Hi Priya, I'd like us to make a lab jack: a small hand-driven lifting platform for optical tables. Laser and detector people need to bring heavy kit to beam height and leave it there for weeks. The ones they have wobble, and they creep down. The platform should be 7 x 4 inches to match the plates labs already stack, with 1/4-20 holes on the usual 1 inch grid. The base bolts to a table with that same grid. Platform faces should be dark because of stray light.

It has to lift 30 kg, centred, from any height. Closed it should be no taller than 65 mm, with at least 50 mm of travel, and no longer than 280 mm at any height, knob included. Keep it under 2.5 kg so people can carry it in one hand. They should be able to set height to 0.1 mm by hand, with no more than 1.5 N m at the knob, and it should stay put when they let go. No side play you can feel, and no more than 5 mrad of tilt over the travel. Everyone has a 3/16 inch hex key in their pocket, so let them drive it with that where there's no room for a hand. Somebody will crank it hard into both ends, and it must survive. It gets wiped with 70% ethanol.

Plan on 1,500 a year. It'll sell for about $400, so parts and labour need to stay under $160. We're an ordinary precision shop: saws, lathes, mills, grinding, sheet metal and an assembly bench. We have outside suppliers for castings, extrusions, mouldings, coatings and standard hardware.

---

**A low platform with a long reach**

The hard pair of numbers is 65 mm closed and 50 mm of travel. Four posts in sleeves would be the stiffest lift, but two 11 mm plates leave only 43 mm between them, and a post that travels 50 mm leaves a 43 mm sleeve. So it has to be a linkage.

The usual crossed scissor slides one end of each link along the plates. With pivots 11 mm inside the faces and 120 mm links, the feet stand 112 mm apart at 65 mm height and only 76 mm apart at 115 mm. The support shrinks as the load rises, and the sliding tracks add play. I prefer two link diamonds on each long side. Their top and bottom corners stay on fixed axles 122 mm apart, and only the side corners, the knees, move.

Link length follows from the travel and the length limit. The knees' cross blocks are 17.8 mm square and must clear the plates' ribs, so each half of a diamond cannot fold below about 16 mm of rise. At the top, the blocks can close to a half span of 12.5 mm. A 40 mm link would then rise to 38.0 mm, giving 2 x (38.0 - 16.1) = 44 mm of travel, which is too little. A 60 mm link spreads to a half span of 57.8 mm when closed. Keeping 35 mm between the inner knees for the drive would then make the jack 284 mm long before the knob goes on. I take 46.4 mm.

**Keeping both diamonds in step**

If the diamonds narrow unequally, the platform tilts. One screw with four threads of alternating hand could drive all four knees, but it needs four nuts clocked to each other, and the $160 doesn't like that. Instead I call the cross blocks A to D from the knob and tie A to C with two rods, and B to D with two more. Each pair slides through the other pair's middle block. A single screw turns in B and threads into C. Pushing B and C apart shortens A to B and C to D by the same amount.

The thrust is load / tan(link angle). At the bottom the links lie at 20.3 degrees, so 30 kg plus about 10 N of the jack's own weight gives 304 / 0.37 = 822 N. At the top, 74 degrees, it is 85 N. Pivot drag brings the bottom figure to an estimated 980 N. A needle thrust bearing on each face of B takes it. The rear one carries the load, and the front one lets the screw pull an empty platform down.

For the thread I choose 3/8-32. A turn moves the platform 0.794 / 0.37 = 2.1 mm at the bottom, so 0.1 mm is 17 degrees of knob, or 5.6 mm at the rim of a 38 mm knob. M10 x 1.5 would halve that. The lead angle is 1.6 degrees against a friction angle near 10, so the load cannot drive the screw back. Torque is about 980 N x 4.5 mm x tan 11.4 degrees = 0.89 N m, or 0.95 with bearing and grease.

The screw's end has a 3/16 inch hexagon socket. The knob carries a hexagon bit that plugs into it, and a magnet at the socket's floor keeps it there. Pull the knob off and the key fits.

**Hard hands at the stops**

I allow 3 N m from a determined hand, which the thread turns into 3,000 / (4.5 x tan 11.4 degrees) = 3.3 kN. Neither stop sends this through a bearing. At the bottom, the collar behind B meets the drive nut. At the top, a smaller collar pinned to the screw lands in a recess of A, and the rods carry the force back to C.

**Taking out the wobble**

There are 32 link holes. Ball bearings at $1.50 each would eat $48, nearly a third of the budget, so the links run on plain 6.31 mm ground pins. Hard anodising in the 6.35 mm bores leaves 0.015 mm of play. To remove side play, each pivot has a disc spring under its nut, squeezed 0.1 mm. It presses both links and their nylon washers against the block or boss with about 135 N and takes up wear.

I keep the linkage inside the platform's width so that jacks can stand side by side. From the boss face at 30.5 mm, two 7.9 mm links, two 0.5 mm washers, the spring and a 2.78 mm nut reach 50.6 mm. The studs end at 50.8 mm, flush with the platform's edge.

**Materials and making**

A plate is about 180 cm³. Two in steel would weigh 2.8 kg and break the mass limit alone, while in 6061-T6 they come to about 1 kg. Links and blocks are 6061-T6 too. Black anodising gives the dark faces. Axles and screw are stainless 303. That yields at about 240 MPa, too little for the rods at the top stop and for the knee pins under a load on a corner, so those are 17-4PH aged to H1025, with 1,000 MPa yield, which costs more to buy and to cut. All four are ground where they run. The drive nut is bronze.

One plate serves as base and top, and one link serves all sixteen places, so 1,500 jacks a year need 3,000 plates and 24,000 links. A die-cast plate would still need its bores, faces and threads cut, and die-casting alloys take black anodising poorly, so I mill from bar. That asks for round inside corners. The links get both bores in one set-up, because their pitch decides the tilt. Bearings, bush, washers, springs, nuts, spring pins, set screw and magnet are bought in standard sizes.

**Order of assembly**

The bush is pressed into B, and the nut into C with retaining compound. The nut's thread is chased after curing, and the knee pins are pressed into all four blocks. The screw gets its magnet, front collar, bearing, B, second bearing and threaded collar, which is backed off 20 degrees for 0.05 mm of end play and locked. C is screwed on, the rods go through, A and D go on, and spring pins lock the rods. Axles are bonded into the plates. With everything on gauge blocks, washers, links and springs go on from both sides. Each nut is run up until its spring is flat, then backed off 45 degrees. The knob is last.

**Check against the brief**

- Platform: met, 177.8 x 101.6 mm, black, with 19 holes. The middle row gives up its two end holes to bolting slots.
- Base on the table grid: met. Slots lie 76.2 and 152.4 mm apart. In the side slots, cap heads must stay within 9 mm of the middle, or they stop the jack up to 6 mm above its lowest height.
- Closed height and travel: met, 54.8 mm (65 at most) and 57.2 mm (50 at least).
- Length: met, 251 mm at worst, with the platform fully up, against 280 mm.
- Mass: met, about 2.0 kg from the volumes, under the 2.5 kg limit.
- 30 kg centred: met by calculation. The highest stress I find from the load is in the knee pin at the lowest height. Two links push it along the screw with 103 N each, 4.45 and 12.85 mm out from the block, which gives 1.8 N m / 24.7 mm³ = 73 MPa against 1,000 MPa yield. The pieces in 303 see less, and yield at about 240 MPa. I rate the jack at 334 N (34 kg), centred, which makes the pin's stress 83 MPa and the knob's torque about 1.05 N m.
- Setting to 0.1 mm: met by the ratio, which gives 17 degrees of knob at the lowest height, where it is coarsest. The feel is to be tested.
- Torque: 0.95 N m estimated with assumed friction, where 1.5 is allowed, to be tested.
- Staying put: met for a still load, with 1.6 degrees of lead against about 10 of friction. There is no lock, so vibration is to be tested, and for weeks on end. If the screw creeps, it needs a clamp.
- Side play and 5 mrad of tilt: to be tested.
- Hard stops: to be tested, above all whether the collar's set screw keeps its setting, and whether the rods, which pull 3.6 mm off the screw's axis, stay straight. By calculation they do at 3 N m: each sees 1,650 N x 3.6 mm / 24.5 mm³ = 242 MPa in bending, plus 53 MPa in tension. That makes 295 MPa, which would bend 303 but is under a third of the yield of 17-4PH. The lock pins' notches cut 1.05 mm into the rods. Even the 5.25 mm round that remains would see only about 500 MPa, half the yield, which puts bending near 6 N m. The lock pins and the cross pin have still to be worked out for the 3.3 kN. A key's long arm can pass 3 N m, so the stops have to be tested with one too. If it can reach 6 N m, the rods must be thicker.
- Hex key: met for the fit. The long arm of an L key meets the table, so it goes round in part turns; a straight driver turns freely.
- Ethanol: met for wiping the anodised and stainless pieces. The collars, their set screw and the thrust bearings are plain steel, which the wipe's 30% of water can rust, so the collars and set screw should change to stainless and the bearings must stay greased. Soaking would wash out grease, and bleach attacks the anodising.
- $160: not costed, and open until parts and labour are added up. The shared plate and link, plain pivots and single thread serve it.

The main weak spot is an off-centre load. With 30 kg on a corner hole at the lowest height, one corner takes nearly the whole weight and the knee pin sees about 265 MPa, past the yield of 303. The rating says "centred". But kit will land on corners whatever a label says, so the knee pins are in the rods' steel, which yields at 3.8 times that stress. The axles and the pins' seats in the blocks have still to be worked out for the same load. Two smaller costs of the layout are that the knees stand 24.5 mm beyond the plate ends when closed, and that the knob rises half as far as the platform and shifts 31 mm along its axis.

design.py (build123d, millimetres) builds the pieces and their assembly, and ends with product, the parts list, where each made piece names the folder of its shop programs. Its other words: bodies: what moves as one, the first standing still; joins: how the copies of a body hold; joints: a tree, each at 0 in the pose drawn; holds_by: the pair that keeps a setting, or hand, or load; flexible: thin and springy; stops: copies that meet at the end of a range; loops: pins that close a linkage; couples: gears, screws, belts and cables; order: each copy with the way it comes from, and how far; show: about six seconds of the product at work; comes_out: pulls right out; carries: the load of its use; yearly: how many are made in a year; spec: the ratings, loads, sizes and flows of such a product; tolerances: datums, sizes and fits that matter, by piece.

FILE: design.py
"""Lab jack. Each side has two link diamonds, whose knees are pinned to cross blocks A to D, counted from the knob.
The upper rods tie A to C and the lower rods B to D. The lead screw turns in B and pushes C away, which narrows
both diamonds alike and lifts the top plate level."""
from math import cos, pi, radians, sin, sqrt, tan

from build123d import *


# Linkage
LINK_L, LINK_W, LINK_T = 46.4, 17.8, 7.9  # between pivots, wide, thick
PIVOT_X, PIVOT_Z = 61, 11.3  # axles, from the plate's middle and from its outer face
ANGLE = 45.5  # of the links, as set
BORE = 6.35  # every pivot hole and sliding bore, reamed 1/4 inch
JOURNAL_D = BORE - 0.04  # the links' hard anodising leaves 0.015 of this play
PLAY, PRESS = 0.05, 0.03  # other running fits, and the knee pins' press fit
BREAK, BORE_BREAK = 0.3, 0.2  # chamfers of edges and of bores
INNER_Y = 30.5  # ends of the blocks and of the axle bosses
WASHER_D, WASHER_T = 12.7, 0.5
LAYER = WASHER_T + LINK_T
DISC_D, DISC_BORE, DISC_T, DISC_H = 8, 4.2, 0.4, 0.6  # DIN 2093 A8 disc spring under each nut, unloaded
DISC_SQUEEZE = 0.1  # it presses both links against their block or boss with 135 N, which leaves no side play
NUT_Y = INNER_Y + 2 * LAYER + DISC_H - DISC_SQUEEZE
NUT_AF, NUT_T = 7.94, 2.78  # small pattern nut, 5/16 x 7/64 inch
JOURNAL = 2 * LAYER - 1.4  # it ends inside the outer link, so that the nut bears on its spring alone
STUD_D, STUD_PITCH, STUD_L = 4.166, 0.794, 4.9  # 8-32 UNC ends of axles and knee pins
STUD_RELIEF_D, STUD_RELIEF_W = 3.1, 1.5
CHAMFER = 0.5  # ends of rods and studs
PIN_DEPTH = 9.5  # a knee pin is pressed to the flat floor of its hole
LEAD_IN_R, LEAD_IN_L = 0.3, 0.8  # taper that starts a press fit

# Plate
PLATE_L, PLATE_W, PLATE_T, CORNER_R = 177.8, 101.6, 11, 0.5
GRID = 25.4
TAP_D, TAP_PITCH = 6.35, 1.27  # 1/4-20 UNC, the optical table standard
TAPS = [(i * GRID, j * GRID) for j in (-1, 0, 1) for i in range(-3, 4) if j or abs(i) < 3]
SLOT_W = 7.1  # clears 1/4 inch and M6 table screws; cap heads clear the links in the end slots and mid-way along the side slots
SLOTS = [(0, s * 1.5 * GRID, 35.6, 0) for s in (-1, 1)] + [(s * 3 * GRID, 0, GRID, 90) for s in (-1, 1)]  # x, y, centres, turn
RIB_H, RIB_Y, RIB_R = 17.8, 21.8, 3.5
BOSS_FROM, BOSS_TO = 54.6, 69  # axle bosses; a 1/4 inch washer fits behind them at the end slots
CHANNEL_L, CHANNEL_W, CHANNEL_R = 111, 23.2, 3.5
RELIEF_R, RELIEF_SLOPE = 9.3, 19

# Blocks and rods
BLOCK = 17.8  # square
ROD_Y, ROD_Z, ROD_L = 16.5, 3.6, 136
ROD_D = BORE - PLAY  # a push fit in the bores that lock it, which are reamed to this size
LOCK_D, LOCK_X, LOCK_Y, LOCK_SINK = 4, 3, 12.4, 0.4  # two lock pins pass beside each rod end, through notches in it
LOCK_L, LOCK_HOLE = 8, 8.7
PUNCH_D, PUNCH_Y = 2.5, 11.25  # holes from the far face, through which a punch drives the lock pins out
SHANK_HOLE = 9.8  # the screw passes freely through A
RECESS_D, RECESS_DEPTH = 15.5, 3  # clears the cross pin's ends; the front collar lands on its floor, so that the top stop bypasses the bearings
SEAT_D = 12.7  # for the bush in B and the drive nut in C

# Lead screw and what it carries
SCREW_D, LEAD = 9.525, 0.794  # 3/8-32 UNEF, right hand
SHANK_D, SCREW_CHAMFER = SCREW_D - PLAY, 0.6
SCREW_FRONT = 96.5  # from the middle of block B to the socket
SCREW_BACK = 98  # and to the thread's end
THREAD_RELIEF_D, THREAD_RELIEF_W = 8.4, 2
HEX, SOCKET_DEPTH = 4.76, 7  # 3/16 inch hexagon key socket
SOCKET_DRILL, SOCKET_MOUTH = 4.9, 6  # pilot hole, in the knob too, and the 60 degree lead-in
MAGNET_D, MAGNET_L, MAGNET_AT = 4.76, 6.35, 6.5  # at the socket's floor; it holds the knob's bit with about 7 N
BEARING_D, BEARING_T, RACE_T = 20.64, 5.16, 1.6  # needle thrust bearing, 3/8 x 13/16 inch, between two 1/16 inch washers
END_PLAY = 0.05  # of the screw between its bearings; the threaded collar sets it
COLLAR_D, COLLAR_T = 19, 9.2
SET_D, SET_L, SET_PITCH, SET_KEY, TIP_D, TIP_OUT = 5, 5, 0.8, 2.5, 2.4, 1.2  # its brass-tipped set screw
FRONT_COLLAR_D, FRONT_COLLAR_T = 14, 5  # pinned to the screw; it pulls the plate down
CROSS_PIN_D = 3
NUT_L, NUT_PRESS = 17.5, 0.06  # the fit and retaining compound hold the nut against a full turn of the hand in lowering
FLANGE_D, FLANGE_T = 14.5, 2.8  # carries the thrust; its thickness sets the lowest height
BUSH_L = 15.9
COLLAR_X = BLOCK / 2 + BEARING_T
FRONT_COLLAR_X = -COLLAR_X - END_PLAY - FRONT_COLLAR_T
THREAD_FROM = COLLAR_X - 0.5  # room to set the collar

# Knob
KNOB_D, KNOB_T, HUB_D, HUB_T, HUB_CHAMFER = 38, 11, 22.2, 6, 1
DISH_D, DISH_R, DISH_DEPTH = 22.4, 2, 0.8
RIM_CHAMFER = 0.6
SERRATIONS, MODULE, FLANK = 93, 0.4, 25  # the grip's straight knurl is cut as fine teeth
BIT_IN, BIT_OUT, BIT_CHAMFER = 7, 6.7, 0.8  # in the knob, and out of it: the bit lands on the magnet before the hub meets the screw
KNOB_DRILL_DEPTH = 9  # chip room

SPAN, RISE = LINK_L * cos(radians(ANGLE)), LINK_L * sin(radians(ANGLE))
MID_Z = PIVOT_Z + RISE
HEIGHT = 2 * MID_Z
KNEES = X_A, X_B, X_C, X_D = [p + s for p in (-PIVOT_X, PIVOT_X) for s in (-SPAN, SPAN)]
X_KNOB = X_B - SCREW_FRONT + MAGNET_AT - BIT_OUT
SPAN_HIGH = (BLOCK / 2 - RECESS_DEPTH - FRONT_COLLAR_X) / 2  # block A meets the front collar
SPAN_LOW = PIVOT_X - (COLLAR_X + COLLAR_T + FLANGE_T + BLOCK / 2) / 2  # the collar meets the drive nut

UP, DOWNWARD = (Align.CENTER, Align.CENTER, Align.MIN), (Align.CENTER, Align.CENTER, Align.MAX)


def mouths(faces):
    """The edges of the holes in these faces."""
    return [edge for face in faces for wire in face.inner_wires() for edge in wire.edges()]


def make_plate():
    """The outer face lies on z = 0."""
    with BuildPart() as plate:
        Box(PLATE_L, PLATE_W, PLATE_T, align=UP)
        fillet(plate.edges().filter_by(Axis.Z), CORNER_R)
        with BuildSketch(Plane.XY.offset(PLATE_T)) as ribs:
            Rectangle(2 * BOSS_TO, 2 * RIB_Y)
            with GridLocations(BOSS_FROM + BOSS_TO, 0, 2, 1):
                Rectangle(BOSS_TO - BOSS_FROM, 2 * INNER_Y)
            fillet([v for v in ribs.vertices() if abs(v.Y) < RIB_Y + 1], RIB_R)
            RectangleRounded(CHANNEL_L, CHANNEL_W, CHANNEL_R, mode=Mode.SUBTRACT)
        extrude(amount=RIB_H - PLATE_T)
        # Vee reliefs for the links
        slope = radians(RELIEF_SLOPE)
        tip = PIVOT_Z - RELIEF_R / cos(slope)
        run = (PLATE_T - tip) / tan(slope)
        with BuildSketch(Plane.XZ.offset(INNER_Y)) as vees:
            for x in (-PIVOT_X, PIVOT_X):
                Polygon((x, tip), (x + run, PLATE_T), (x - run, PLATE_T), align=None)
            fillet(vees.vertices().sort_by(Axis.Y)[:2], RELIEF_R)
        reliefs = extrude(amount=PLATE_W / 2 - INNER_Y, mode=Mode.PRIVATE)
        add([reliefs, mirror(reliefs, Plane.XZ, mode=Mode.PRIVATE)], mode=Mode.SUBTRACT)
        with BuildSketch():
            for x, y, centres, turn in SLOTS:
                with Locations((x, y)):
                    SlotCenterToCenter(centres, SLOT_W, rotation=turn)
            with Locations(TAPS):
                Circle(TAP_D / 2)
        extrude(amount=RIB_H, mode=Mode.SUBTRACT)
        chamfer(plate.faces().sort_by(Axis.Z)[0].edges(), BREAK)
        rim = plate.faces().filter_by(Plane.XY).filter_by_position(Axis.Z, PLATE_T - BREAK, PLATE_T + BREAK)
        chamfer([edge for face in rim for wire in face.inner_wires() if len(wire.edges()) == 4 for edge in wire.edges()], BREAK)  # the slots
        with Locations(Plane.XZ), Locations((-PIVOT_X, PIVOT_Z), (PIVOT_X, PIVOT_Z)):
            Hole(BORE / 2)
    return plate.part


def make_link():
    with BuildPart() as link:
        with BuildSketch():
            SlotCenterToCenter(LINK_L, LINK_W)
            with GridLocations(LINK_L / 2, 0, 3, 1):
                Circle(BORE / 2, mode=Mode.SUBTRACT)
        extrude(amount=LINK_T / 2, both=True)
        chamfer(mouths(link.faces()), BORE_BREAK)
    return link.part


def cross_block(centre_d, sliding):
    """The rods run along x. The pins lock the pair at +z; in a sliding block the other pair runs at -z."""
    with BuildPart() as block:
        Box(BLOCK, 2 * INNER_Y, BLOCK)
        chamfer(block.edges(), BREAK)
        with BuildSketch(Plane.YZ):
            Circle(centre_d / 2)
            for z, d in [(ROD_Z, ROD_D)] + sliding * [(-ROD_Z, BORE)]:
                with Locations((-ROD_Y, z), (ROD_Y, z)):
                    Circle(d / 2)
        extrude(amount=BLOCK, both=True, mode=Mode.SUBTRACT)
        with Locations((0, 0, BLOCK / 2)), GridLocations(2 * LOCK_X, 2 * LOCK_Y, 2, 2):
            Hole(LOCK_D / 2, LOCK_HOLE)
        with Locations(Plane.XZ.offset(INNER_Y), Plane.XZ.offset(-INNER_Y).reverse()):
            Hole(BORE / 2, PIN_DEPTH)
        if not sliding:
            with Locations(Plane.YZ.offset(BLOCK / 2)):
                Hole(RECESS_D / 2, RECESS_DEPTH)
        chamfer(mouths(block.faces().filter_by(GeomType.PLANE).sort_by(SortBy.AREA)[-6:]), BORE_BREAK)
        with Locations(Plane.XY.offset(-BLOCK / 2).reverse()), GridLocations(2 * LOCK_X, 2 * PUNCH_Y, 2, 2):
            Hole(PUNCH_D / 2, BLOCK - LOCK_HOLE)
    return block.part


def make_end_block():
    return cross_block(SHANK_HOLE, sliding=False)


def make_middle_block():
    return cross_block(SEAT_D, sliding=True)


def make_guide_rod():
    """The notches face -y."""
    with BuildPart() as rod:
        Cylinder(ROD_D / 2, ROD_L)
        chamfer(rod.edges().filter_by(GeomType.CIRCLE), CHAMFER)
        with Locations(Plane.YZ), Locations([(LOCK_Y - ROD_Y, p + s) for p in (-PIVOT_X, PIVOT_X) for s in (-LOCK_X, LOCK_X)]):
            Hole(LOCK_D / 2)
    return rod.part


def stud_end(shoulder):
    """(radius, z) from a journal's shoulder out to the tip of its thread."""
    tip = shoulder + STUD_L
    return [(JOURNAL_D / 2, shoulder), (STUD_RELIEF_D / 2, shoulder), (STUD_RELIEF_D / 2, shoulder + STUD_RELIEF_W),
            (STUD_D / 2, shoulder + STUD_RELIEF_W), (STUD_D / 2, tip - CHAMFER), (STUD_D / 2 - CHAMFER, tip), (0, tip)]


def turned(outline):
    """A solid of revolution about z, from (radius, z) points."""
    with BuildPart() as piece:
        with BuildSketch(Plane.XZ):
            Polygon(*outline, align=None)
        revolve(axis=Axis.Z)
    return piece.part


def make_axle():
    end = stud_end(INNER_Y + JOURNAL)
    return turned([(r, -z) for r, z in reversed(end)] + end)


def make_knee_pin():
    """z = 0 is the block's end face."""
    r = (BORE + PRESS) / 2
    return turned([(0, -PIN_DEPTH), (r - LEAD_IN_R, -PIN_DEPTH), (r, LEAD_IN_L - PIN_DEPTH), (r, 0), (JOURNAL_D / 2, 0), *stud_end(JOURNAL)])


def make_lead_screw():
    """z = 0 is the middle of block B; the socket is at -z."""
    with BuildPart() as screw:
        with Locations((0, 0, -SCREW_FRONT)):
            Cylinder(SHANK_D / 2, SCREW_FRONT + THREAD_FROM, align=UP)
        with Locations((0, 0, THREAD_FROM)):
            Cylinder(SCREW_D / 2, SCREW_BACK - THREAD_FROM, align=UP)
        ends = screw.edges().filter_by(GeomType.CIRCLE).sort_by(Axis.Z)
        chamfer([ends[0], ends[-1]], SCREW_CHAMFER)
        with BuildSketch(Plane.XZ):
            with Locations((THREAD_RELIEF_D / 2, THREAD_FROM)):
                Rectangle(1, THREAD_RELIEF_W, align=Align.MIN)
        revolve(axis=Axis.Z, mode=Mode.SUBTRACT)
        with BuildSketch(Plane.XY.offset(-SCREW_FRONT)):
            RegularPolygon((HEX + PLAY) / 2, 6, major_radius=False)
        extrude(amount=SOCKET_DEPTH, mode=Mode.SUBTRACT)
        with Locations(Plane.XY.offset(-SCREW_FRONT).reverse()):
            CounterSinkHole(SOCKET_DRILL / 2, SOCKET_MOUTH / 2, MAGNET_AT + MAGNET_L, 60)
        with Locations(Plane.YZ), Locations((0, FRONT_COLLAR_X + FRONT_COLLAR_T / 2)):
            Hole(CROSS_PIN_D / 2)
    return screw.part


def ring(outside, bore, length, edge=0):
    with BuildPart() as piece:
        Cylinder(outside / 2, length, align=UP)
        if edge:
            chamfer(piece.edges().filter_by(GeomType.CIRCLE), edge)
        Hole(bore / 2)
    return piece.part


def make_collar():
    with BuildPart() as collar:
        add(ring(COLLAR_D, SCREW_D, COLLAR_T, BREAK))
        with Locations((COLLAR_D / 2, 0, COLLAR_T / 2)), Locations(Plane.YZ):
            Hole(SET_D / 2, COLLAR_D / 2)
    return collar.part


def make_front_collar():
    with BuildPart() as collar:
        add(ring(FRONT_COLLAR_D, SCREW_D, FRONT_COLLAR_T, BREAK))
        with Locations(Plane.YZ), Locations((0, FRONT_COLLAR_T / 2)):
            Hole(CROSS_PIN_D / 2)
    return collar.part


def make_drive_nut():
    """z = 0 is the face of the flange that bears on block C."""
    r = (SEAT_D + NUT_PRESS) / 2
    return turned([(SCREW_D / 2, -FLANGE_T), (FLANGE_D / 2, -FLANGE_T), (FLANGE_D / 2, 0), (r, 0), (r, NUT_L - LEAD_IN_L),
                   (r - LEAD_IN_R, NUT_L), (SCREW_D / 2, NUT_L)])


def make_knob():
    """z = 0 is the end of the hub; the grip is at -z."""
    with BuildPart() as knob:
        with Locations((0, 0, -HUB_T - KNOB_T)):
            Cylinder(KNOB_D / 2, KNOB_T, align=UP)
        chamfer(knob.edges().filter_by(GeomType.CIRCLE), RIM_CHAMFER)
        with BuildSketch(Plane.XY.offset(-HUB_T)):
            root, mouth = (MODULE * (pi / 4 + k * tan(radians(FLANK))) for k in (-1.25, 1))
            with PolarLocations(KNOB_D / 2, SERRATIONS, 180 / SERRATIONS):
                Polygon((0, mouth), (-2.25 * MODULE, root), (-2.25 * MODULE, -root), (0, -mouth), align=None)
        extrude(amount=-KNOB_T, mode=Mode.SUBTRACT)
        with Locations((0, 0, -HUB_T)):
            Cylinder(HUB_D / 2, HUB_T, align=UP)
        chamfer(knob.edges().sort_by(Axis.Z)[-1], HUB_CHAMFER)
        with BuildPart(Plane.XY.offset(DISH_DEPTH - HUB_T - KNOB_T), mode=Mode.SUBTRACT) as dish:
            Cylinder(DISH_D / 2, 2 * DISH_R, align=DOWNWARD)
            fillet(dish.edges().sort_by(Axis.Z)[-1], DISH_R)
        with BuildSketch():
            RegularPolygon((HEX + PLAY) / 2, 6, major_radius=False)
        extrude(amount=-BIT_IN, mode=Mode.SUBTRACT)
        Cylinder(SOCKET_DRILL / 2, KNOB_DRILL_DEPTH, align=DOWNWARD, mode=Mode.SUBTRACT)
    return knob.part


def make_hex_bit():
    with BuildPart() as bit:
        with Locations((0, 0, -BIT_IN)):
            Cylinder(HEX / sqrt(3), BIT_IN + BIT_OUT, align=UP)
        chamfer(bit.edges().filter_by(GeomType.CIRCLE), BIT_CHAMFER)
        with BuildSketch():
            RegularPolygon(HEX / 2, 6, major_radius=False)
        extrude(amount=BIT_IN, both=True, mode=Mode.INTERSECT)
    return bit.part


def make_bush():
    """As fitted; it is sold oversize for its seat."""
    return ring(SEAT_D, SCREW_D, BUSH_L, BREAK)


def make_washer():
    return ring(WASHER_D, BORE + 0.1, WASHER_T)


def make_disc_spring():
    """Unloaded, its rim on z = 0."""
    return turned([(DISC_D / 2, 0), (DISC_D / 2, DISC_T), (DISC_BORE / 2, DISC_H), (DISC_BORE / 2, DISC_H - DISC_T)])


def make_thrust_bearing_seat():
    return ring(BEARING_D, SCREW_D + PLAY, RACE_T)


def make_thrust_bearing_runner():
    """The needle cage and the shaft washer; all three rings are centred by the screw."""
    with BuildPart() as runner:
        with Locations((0, 0, RACE_T)):
            add(ring(BEARING_D - PLAY, SCREW_D + PLAY, BEARING_T - 2 * RACE_T, BREAK))
        with Locations((0, 0, BEARING_T - RACE_T)):
            add(make_thrust_bearing_seat())
    return runner.part


def make_magnet():
    with BuildPart() as magnet:
        Cylinder(MAGNET_D / 2, MAGNET_L, align=UP)
        chamfer(magnet.edges().filter_by(GeomType.CIRCLE), 0.2)
    return magnet.part


def make_set_screw():
    """z = 0 is the end of its brass tip."""
    with BuildPart() as screw:
        with Locations((0, 0, TIP_OUT)):
            Cylinder(SET_D / 2, SET_L - TIP_OUT, align=UP)
        chamfer(screw.edges().filter_by(GeomType.CIRCLE), CHAMFER)
        Cylinder(TIP_D / 2, TIP_OUT, align=UP)
        with BuildSketch(Plane.XY.offset(SET_L)):
            RegularPolygon(SET_KEY / 2, 6, major_radius=False)
        extrude(amount=-2, mode=Mode.SUBTRACT)
    return screw.part


def spring_pin(d, length):
    """ISO 8752, as fitted: from z = 0 down, its slot toward -y."""
    with BuildPart() as pin:
        Cylinder(d / 2, length, align=DOWNWARD)
        chamfer(pin.edges().filter_by(GeomType.CIRCLE), d / 10)
        Hole(0.3 * d)
        Box(d / 8, d, length, align=(Align.CENTER, Align.MAX, Align.MAX), mode=Mode.SUBTRACT)
    return pin.part


def make_cross_pin():
    return spring_pin(CROSS_PIN_D, FRONT_COLLAR_D)


def make_lock_pin():
    return spring_pin(LOCK_D, LOCK_L)


def make_nut():
    with BuildPart() as nut:
        Cylinder(NUT_AF / sqrt(3), NUT_T, align=UP)
        chamfer(nut.edges().filter_by(GeomType.CIRCLE), CHAMFER)
        with BuildSketch():
            RegularPolygon(NUT_AF / 2, 6, major_radius=False)
        extrude(amount=NUT_T, mode=Mode.INTERSECT)
        Hole(STUD_D / 2)
    return nut.part


def along(x, y=0, z=0, way=1):
    """A place on the carriages whose z runs along the screw."""
    return Location((x, y, MID_Z + z), (0, 90 * way, 0))


def outward(x, y, z):
    """A place on a pivot whose z points away from the jack's middle."""
    return Location((x, y, z), (90 if y < 0 else -90, 0, 0))


SIDES = (-1, 1)
LEVELS = (PIVOT_Z, HEIGHT - PIVOT_Z)
AXLES = [(x, z) for z in LEVELS for x in (-PIVOT_X, PIVOT_X)]
PIVOTS = [(x, s, z) for x, z in [(x, MID_Z) for x in KNEES] + AXLES for s in SIDES]  # knees A to D, then the axles
# Each link: its knee, its axle, its side, and its layer (1 is outside)
LINKS = [(x, (-PIVOT_X, PIVOT_X)[k // 2], z, s, (k in (0, 3)) == (z > MID_Z)) for z in LEVELS for k, x in enumerate(KNEES) for s in SIDES]
BLOCKS = [Location((x, 0, MID_Z), (180 * (k % 2), 0, 0)) for k, x in enumerate(KNEES)]


def link_place(knee, x, z, side, layer):
    y = side * (INNER_Y + (layer + 1) * LAYER - LINK_T / 2)
    return Location(((knee + x) / 2, y, (MID_Z + z) / 2), (90, 0, ANGLE if (x - knee) * (z - MID_Z) > 0 else -ANGLE))


if __name__ == "__main__":
    plate, link, end_block, middle_block = make_plate(), make_link(), make_end_block(), make_middle_block()
    rod, axle, knee_pin = make_guide_rod(), make_axle(), make_knee_pin()
    washer, disc, nut, lock_pin = make_washer(), make_disc_spring(), make_nut(), make_lock_pin()
    seat, runner = make_thrust_bearing_seat(), make_thrust_bearing_runner()
    assembly = Compound(children=[
        Location() * plate,  # Plate-1
        Location((0, 0, HEIGHT), (180, 0, 0)) * plate,  # Plate-2
        *[link_place(*each) * link for each in LINKS],  # Link
        *[BLOCKS[k] * end_block for k in (0, 3)],  # End block
        *[BLOCKS[k] * middle_block for k in (1, 2)],  # Middle block
        *[along(x, s * ROD_Y, z) * Rot(Z=90 - 90 * s) * rod for x, z in ((-SPAN, ROD_Z), (SPAN, -ROD_Z)) for s in SIDES],  # Guide rod
        *[b * Rot(Z=turn) * Location((x, LOCK_Y, BLOCK / 2 - LOCK_SINK), (0, 0, 90)) * lock_pin
          for b in BLOCKS for turn in (0, 180) for x in (-LOCK_X, LOCK_X)],  # Lock pin
        *[outward(x, 0, z) * axle for x, z in AXLES],  # Axle
        *[outward(x, s * INNER_Y, MID_Z) * knee_pin for x in KNEES for s in SIDES],  # Knee pin
        *[outward(x, s * (INNER_Y + n * LAYER), z) * washer for n in (0, 1) for x, s, z in PIVOTS],  # Washer
        *[outward(x, s * (INNER_Y + 2 * LAYER), z) * disc for x, s, z in PIVOTS],  # Disc spring
        *[outward(x, s * NUT_Y, z) * nut for x, s, z in PIVOTS],  # Nut
        along(X_B) * make_lead_screw(),  # Lead screw-1
        along(X_B - BUSH_L / 2) * make_bush(),  # Bush-1
        *[along(X_B + s * BLOCK / 2, way=s) * seat for s in SIDES],  # Thrust bearing seat
        *[along(X_B + s * BLOCK / 2, way=s) * runner for s in SIDES],  # Thrust bearing runner
        along(X_B + FRONT_COLLAR_X) * make_front_collar(),  # Front collar-1
        Location((X_B + FRONT_COLLAR_X + FRONT_COLLAR_T / 2, 0, MID_Z + FRONT_COLLAR_D / 2), (0, 0, 90)) * make_cross_pin(),  # Cross pin-1
        along(X_B + COLLAR_X) * make_collar(),  # Collar-1
        Location((X_B + COLLAR_X + COLLAR_T / 2, 0, MID_Z - SCREW_D / 2), (180, 0, 0)) * make_set_screw(),  # Set screw-1
        along(X_C - BLOCK / 2) * make_drive_nut(),  # Drive nut-1
        along(X_B - SCREW_FRONT + MAGNET_AT) * make_magnet(),  # Magnet-1
        along(X_KNOB) * make_knob(),  # Knob-1
        along(X_KNOB) * make_hex_bit(),  # Hex bit-1
    ])


def copies(piece, numbers):
    return [f"{piece}-{n}" for n in numbers]


def put(names, way, travel):
    return {"put": names, "from": way, "travel": travel}


def both_sides(piece, numbers, travel=30):
    """Odd copies come from the front, even ones from the back."""
    return [put(copies(piece, [n for n in numbers if n % 2 == odd]), [0, side, 0], travel) for side, odd in zip(SIDES, (1, 0))]


def on_blocks(piece, blocks):
    each = {"Knee pin": 2, "Lock pin": 4}[piece]
    return copies(piece, [each * k + i + 1 for k in blocks for i in range(each)])


def block_group(k, *more):
    return {"group": "ABCD"[k], "steps": [{"put": [BLOCK_NAMES[k]]}, *more, *both_sides("Knee pin", (2 * k + 1, 2 * k + 2), 12)]}


def on_pivots(numbers):
    """The nuts, springs and washers of these pivots."""
    return copies("Nut", numbers) + copies("Disc spring", numbers) + copies("Washer", [n + i for n in numbers for i in (0, len(PIVOTS))])


def carriage(blocks, rods):
    return ([BLOCK_NAMES[k] for k in blocks] + copies("Guide rod", rods) + on_blocks("Lock pin", blocks) + on_blocks("Knee pin", blocks)
            + on_pivots([2 * k + i for k in blocks for i in (1, 2)]))


BLOCK_NAMES = ["End block-1", "Middle block-1", "Middle block-2", "End block-2"]
STUDS = copies("Knee pin", range(1, 9)) + copies("Axle", (1, 1, 2, 2, 3, 3, 4, 4))  # of each pivot
X, Y, Z, FRONT, DOWN = [1, 0, 0], [0, 1, 0], [0, 0, 1], [-1, 0, 0], [0, 0, -1]
SHIFT = [2 * (SPAN_HIGH - SPAN), 2 * (SPAN_LOW - SPAN)]  # of one carriage in the other
TURN = [360 * shift / LEAD for shift in SHIFT]
LAYERS = [[n for n, each in enumerate(LINKS, 1) if each[4] == layer] for layer in (0, 1)]

joints, loops = [], []
for n, (knee, x, z, side, layer) in enumerate(LINKS, 1):
    y = link_place(*LINKS[n - 1]).position.Y
    ends = [(("carriage AC", "carriage BD")[KNEES.index(knee) % 2], [knee, y, MID_Z]), ("top" if z > MID_Z else "base", [x, y, z])]
    (foot, foot_at), (head, head_at) = ends if z > MID_Z else reversed(ends)
    joints.append({"name": f"link {n}", "type": "hinge", "on": foot, "moves": f"link {n}", "at": foot_at, "axis": Y})
    if n in (1, 9):
        joints.append({"name": f"{head} pivot", "type": "hinge", "on": f"link {n}", "moves": head, "at": head_at, "axis": Y})
    else:
        loops.append({"between": [f"link {n}", head], "at": head_at, "axis": Y})

BLACK = {"material": "aluminium 6061-T6", "finish": "#2b2b2d black anodised"}
BRIGHT = {"material": "stainless steel 303", "finish": "stainless steel"}
AGED = {**BRIGHT, "material": "stainless steel 17-4PH H1025"}  # 1,000 MPa yield, for hard turns at the top stop and loads on a corner
BLACKENED = {"material": "free-cutting steel 11SMnPb30", "finish": "blackened steel"}
BEARING = {"bought": "needle thrust bearing NTA-613 with two TRB-613 washers, 3/8 x 13/16 inch, 14 kN static",
           "material": "bearing steel 100Cr6", "finish": "ground steel"}
LOAD = 334  # 75 lb
LENGTH = X_D + BLOCK / 2 - (X_KNOB - HUB_T - KNOB_T)
DRAG, SOCKET = [["Lead screw-1", "Drive nut-1"], "friction of the preloaded pivots", "grease"], ["Hex bit-1", "Lead screw-1"]
# A payload's weight on the top plate pushes B and C together, against the thread and the rear thrust bearing
LOADED_DRAG = [["Lead screw-1", "Drive nut-1"], ["Thrust bearing runner-2", "Thrust bearing seat-2"],
               *copies("Disc spring", range(1, 17)), "grease", f"weight of a {LOAD} N payload"]
AT_KNOB = {"grip": "Knob-1", "at": [X_KNOB - HUB_T - KNOB_T / 2, 0, MID_Z + KNOB_D / 2], "hold": "Plate-1"}


def thread(male, d, pitch, start, end):
    return {"male": male, "d": d, "pitch": pitch, "from": [0, 0, start], "to": [0, 0, end]}


product = {
    "name": "Lab jack 7 x 4 inch",
    "yearly": 1500,
    "pieces": {
        "Plate": {"folder": "plate", **BLACK},
        "Link": {"folder": "link", **BLACK},
        "End block": {"folder": "end_block", **BLACK},
        "Middle block": {"folder": "middle_block", **BLACK},
        "Knob": {"folder": "knob", **BLACK},
        "Collar": {"folder": "collar", **BLACKENED, "threads": [thread(False, SCREW_D, LEAD, 0, COLLAR_T)]},
        "Front collar": {"folder": "front_collar", **BLACKENED},
        "Guide rod": {"folder": "guide_rod", **AGED},
        "Axle": {"folder": "axle", **BRIGHT,
                 "threads": [thread(True, STUD_D, STUD_PITCH, s * (INNER_Y + JOURNAL), s * (INNER_Y + JOURNAL + STUD_L)) for s in SIDES]},
        "Knee pin": {"folder": "knee_pin", **AGED, "threads": [thread(True, STUD_D, STUD_PITCH, JOURNAL, JOURNAL + STUD_L)]},
        "Hex bit": {"folder": "hex_bit", **BRIGHT, "material": "stainless steel 17-4PH"},  # a magnetic grade
        "Lead screw": {"folder": "lead_screw", **BRIGHT, "threads": [thread(True, SCREW_D, LEAD, THREAD_FROM, SCREW_BACK)]},
        "Drive nut": {"folder": "drive_nut", "material": "bronze CuSn12", "finish": "bronze", "threads": [thread(False, SCREW_D, LEAD, -FLANGE_T, NUT_L)]},
        "Nut": {"bought": "hexagon nut 8-32 UNC, ASME B18.6.3 small pattern, 5/16 x 7/64 inch", "material": "stainless steel 304",
                "finish": "stainless steel", "threads": [thread(False, STUD_D, STUD_PITCH, 0, NUT_T)]},
        "Disc spring": {"bought": "disc spring DIN 2093 A, 8 x 4.2 x 0.4, stainless, 194 N", "material": "stainless spring steel 301",
                        "finish": "stainless steel", "flexible": True},
        "Lock pin": {"bought": "slotted spring pin ISO 8752 4 x 8", "material": "stainless spring steel 301", "finish": "stainless steel"},
        "Washer": {"bought": "nylon washer 1/4 x 1/2 x 0.02 inch", "material": "PA6", "finish": "black plastic"},
        "Bush": {"bought": "sintered bronze bush 3/8 x 1/2 x 5/8 inch", "material": "sintered bronze", "finish": "bronze"},
        "Thrust bearing seat": BEARING,
        "Thrust bearing runner": BEARING,
        "Cross pin": {"bought": "slotted spring pin ISO 8752 3 x 14", "material": "stainless steel 420", "finish": "stainless steel"},
        "Set screw": {"bought": "set screw with brass tip M5 x 5, socket 2.5", "material": "steel, 45H", "finish": "black steel",
                      "threads": [thread(True, SET_D, SET_PITCH, TIP_OUT, SET_L)]},
        "Magnet": {"bought": "MAGNET 4.76x6.35", "material": "neodymium N52", "finish": "nickel"},
    },
    "tolerances": {"Drive nut": {"features": [{"at": [(SEAT_D + NUT_PRESS) / 2, 0, NUT_L / 2], "size": "h7", "ra": 0.8}]}},
    "bodies": {
        # Washers and disc springs are free to turn; each is listed with the piece that carries it
        "base": ["Plate-1", "Axle-1", "Axle-2", *on_pivots(range(9, 13))],
        "top": ["Plate-2", "Axle-3", "Axle-4", *on_pivots(range(13, 17))],
        "carriage AC": [*carriage((0, 2), (1, 2)), "Drive nut-1"],
        "carriage BD": [*carriage((1, 3), (3, 4)), "Bush-1", *copies("Thrust bearing seat", (1, 2))],
        # The bearings' shaft washers turn with the screw by friction alone, and their cages at half its speed
        "screw": ["Lead screw-1", "Collar-1", "Set screw-1", "Front collar-1", "Cross pin-1", "Magnet-1", *copies("Thrust bearing runner", (1, 2))],
        "knob": ["Knob-1", "Hex bit-1"],
        **{f"link {n}": [f"Link-{n}"] for n in range(1, len(LINKS) + 1)},
    },
    "joins": [
        *[[pin, block, "press"] for k, block in enumerate(BLOCK_NAMES) for pin in on_blocks("Knee pin", [k]) + on_blocks("Lock pin", [k])],
        ["Bush-1", "Middle block-1", "press"], ["Drive nut-1", "Middle block-2", "press"],
        ["Hex bit-1", "Knob-1", "glue"],  # the flats carry the torque; retaining compound only keeps the bit in
        ["Cross pin-1", "Lead screw-1", "press"], ["Cross pin-1", "Front collar-1", "press"], ["Magnet-1", "Lead screw-1", "glue"],
        *[[f"Axle-{n}", f"Plate-{(n + 1) // 2}", "glue"] for n in range(1, 5)],  # retaining compound fills their play in the plates
        *[[f"Nut-{n}", stud, "glue"] for n, stud in enumerate(STUDS, 1)],  # threadlocker keeps their setting
    ],
    "joints": [
        *joints,
        {"name": "shift", "type": "slide", "on": "carriage AC", "moves": "carriage BD", "at": [X_B, 0, MID_Z], "axis": X, "range": SHIFT},
        {"name": "screw", "type": "hinge", "on": "carriage BD", "moves": "screw", "at": [X_B, 0, MID_Z], "axis": X, "range": TURN},
        {"name": "knob", "type": "slide", "on": "screw", "moves": "knob", "at": [X_KNOB, 0, MID_Z], "axis": FRONT,
         "range": [0, BIT_OUT + 2], "comes_out": True, "holds_by": ["Magnet-1", "Hex bit-1"]},
    ],
    "loops": loops,
    # The thread's lead angle of 1.6 degrees holds the height
    "couples": [{"follows": "shift", "drive": "screw", "ratio": LEAD / 360, "between": ["Drive nut-1", "Lead screw-1"]}],
    "stops": [
        {"joint": "shift", "at": SHIFT[0], "between": ["Front collar-1", "End block-1"]},
        {"joint": "shift", "at": SHIFT[1], "between": ["Collar-1", "Drive nut-1"]},
        {"joint": "knob", "at": 0, "between": ["Hex bit-1", "Magnet-1"]},
    ],
    "order": [
        # The drive nut is pressed in with retaining compound, and chased with its tap once that has cured
        block_group(0), block_group(1, put(["Bush-1"], X, 20)), block_group(2, put(["Drive nut-1"], FRONT, 20)), block_group(3),
        {"group": "carriages", "steps": [
            {"put": ["Lead screw-1"]}, put(["Magnet-1"], FRONT, 15), put(["Front collar-1"], FRONT, 85), put(["Cross pin-1"], Z, 18),
            put(["Thrust bearing seat-1", "Thrust bearing runner-1"], X, 115), put(["@B"], X, 110),
            put(["Thrust bearing seat-2", "Thrust bearing runner-2"], X, 92),
            put(["Collar-1"], X, 86), put(["Set screw-1"], DOWN, 8),  # run up to the bearing, backed off 20 degrees and locked
            put(["@C"], X, 60),  # it is screwed on
            put(copies("Guide rod", (1, 2)), FRONT, 80), put(copies("Guide rod", (3, 4)), X, 80),
            put(["@A"], FRONT, 45), put(["@D"], X, 20),
            put(on_blocks("Lock pin", (0, 2)), Z, 10), put(on_blocks("Lock pin", (1, 3)), DOWN, 10)]},
        {"group": "top", "steps": [{"put": ["Plate-2"]}, put(copies("Axle", (3, 4)), Y, 105)]},
        {"put": ["Plate-1"]}, put(copies("Axle", (1, 2)), Y, 105),
        put(["@carriages"], Z, 30), put(["@top"], Z, 30),  # both rest on gauge blocks until the links are on
        *both_sides("Washer", range(1, 17)), *both_sides("Link", LAYERS[0]),  # journals and washers are greased
        *both_sides("Washer", range(17, 33)), *both_sides("Link", LAYERS[1]),
        *both_sides("Disc spring", range(1, 17), 10),
        *both_sides("Nut", range(1, 17), 10),  # run up until the spring is flat, then backed off 45 degrees
        {"group": "knob", "steps": [{"put": ["Knob-1"]}, put(["Hex bit-1"], X, 12)]}, put(["@knob"], FRONT, 10),
    ],
    "show": [{"move": {"screw": TURN[1]}, "seconds": 1.5}, {"move": {"screw": TURN[0]}, "seconds": 3}, {"move": {"screw": 0}, "seconds": 1.5}],
    "carries": [{"on": ["Plate-2"], "newtons": LOAD}],
    "spec": {
        "size": [LENGTH, PLATE_W, HEIGHT], "grams": 2000,
        "mates": [["Plate-1", "1/4-20"], ["Plate-2", "1/4-20"]],
        "wetted": [], "meets": ["ethanol"], "range_c": [5, 40],
        "work": [{"drive": "screw", "by": "hand", "out": "shift", "travel": 62, "newtons": 970}],
        "loads": [{"joint": "screw", "newton_metres": 3}],  # a hand's full turn against a stop
        "acts": [
            {"act": "lift", "mate": "bench", "grip": "Plate-1", "at": [0, -PLATE_W / 2, PLATE_T / 2], "by": ["weight"],
             "curve": [[0, 0], [1, 19.5], [100, 19.5]], "source": "worked"},
            {"act": "bolt the base down", "mate": "1/4-20 cap screw", "grip": "Plate-1", "at": [0, -1.5 * GRID, PLATE_T], "hold": "Plate-1",
             "by": ["thread of the table"], "curve": [[0, 20], [1750, 20], [1800, 4000]], "source": "worked"},
            {"act": "push the knob in", "joint": "knob", "from": MAGNET_AT, "to": 0, **AT_KNOB, "by": ["Magnet-1", SOCKET],
             "curve": [[MAGNET_AT, 0.3], [3, 0], [1, -2], [0.4, -4.4], [0, -7.2]], "source": "worked"},
            {"act": "raise the empty plate", "joint": "screw", "from": TURN[1], "to": TURN[0], **AT_KNOB, "by": DRAG,
             "curve": [[TURN[1], 160], [0, 85], [TURN[0] + 30, 65], [TURN[0], 300]], "source": "worked"},
            {"act": "screw the load on", "mate": "1/4-20 cap screw", "grip": "Plate-2", "at": [0, 0, HEIGHT], "hold": "Plate-1",
             "by": ["thread of the plate"], "curve": [[0, 20], [2100, 20], [2160, 3000]], "source": "worked"},
            {"act": "trim upward under the rated load", "joint": "screw", "from": 0, "to": -360, **AT_KNOB, "by": LOADED_DRAG,
             "curve": [[0, 480], [-10, 415], [-360, 410]], "source": "worked"},
            {"act": "lower the empty plate", "joint": "screw", "from": TURN[0], "to": TURN[1], **AT_KNOB, "by": DRAG,
             "curve": [[TURN[0], 55], [0, 65], [TURN[1] - 30, 110], [TURN[1], 300]], "source": "worked"},
            {"act": "pull the knob out", "joint": "knob", "from": 0, "to": MAGNET_AT, **AT_KNOB, "by": ["Magnet-1", SOCKET],
             "curve": [[0, 7.8], [0.4, 5], [1, 2.6], [3, 0.6], [MAGNET_AT, 0.3]], "source": "worked"},
        ],
    },
}
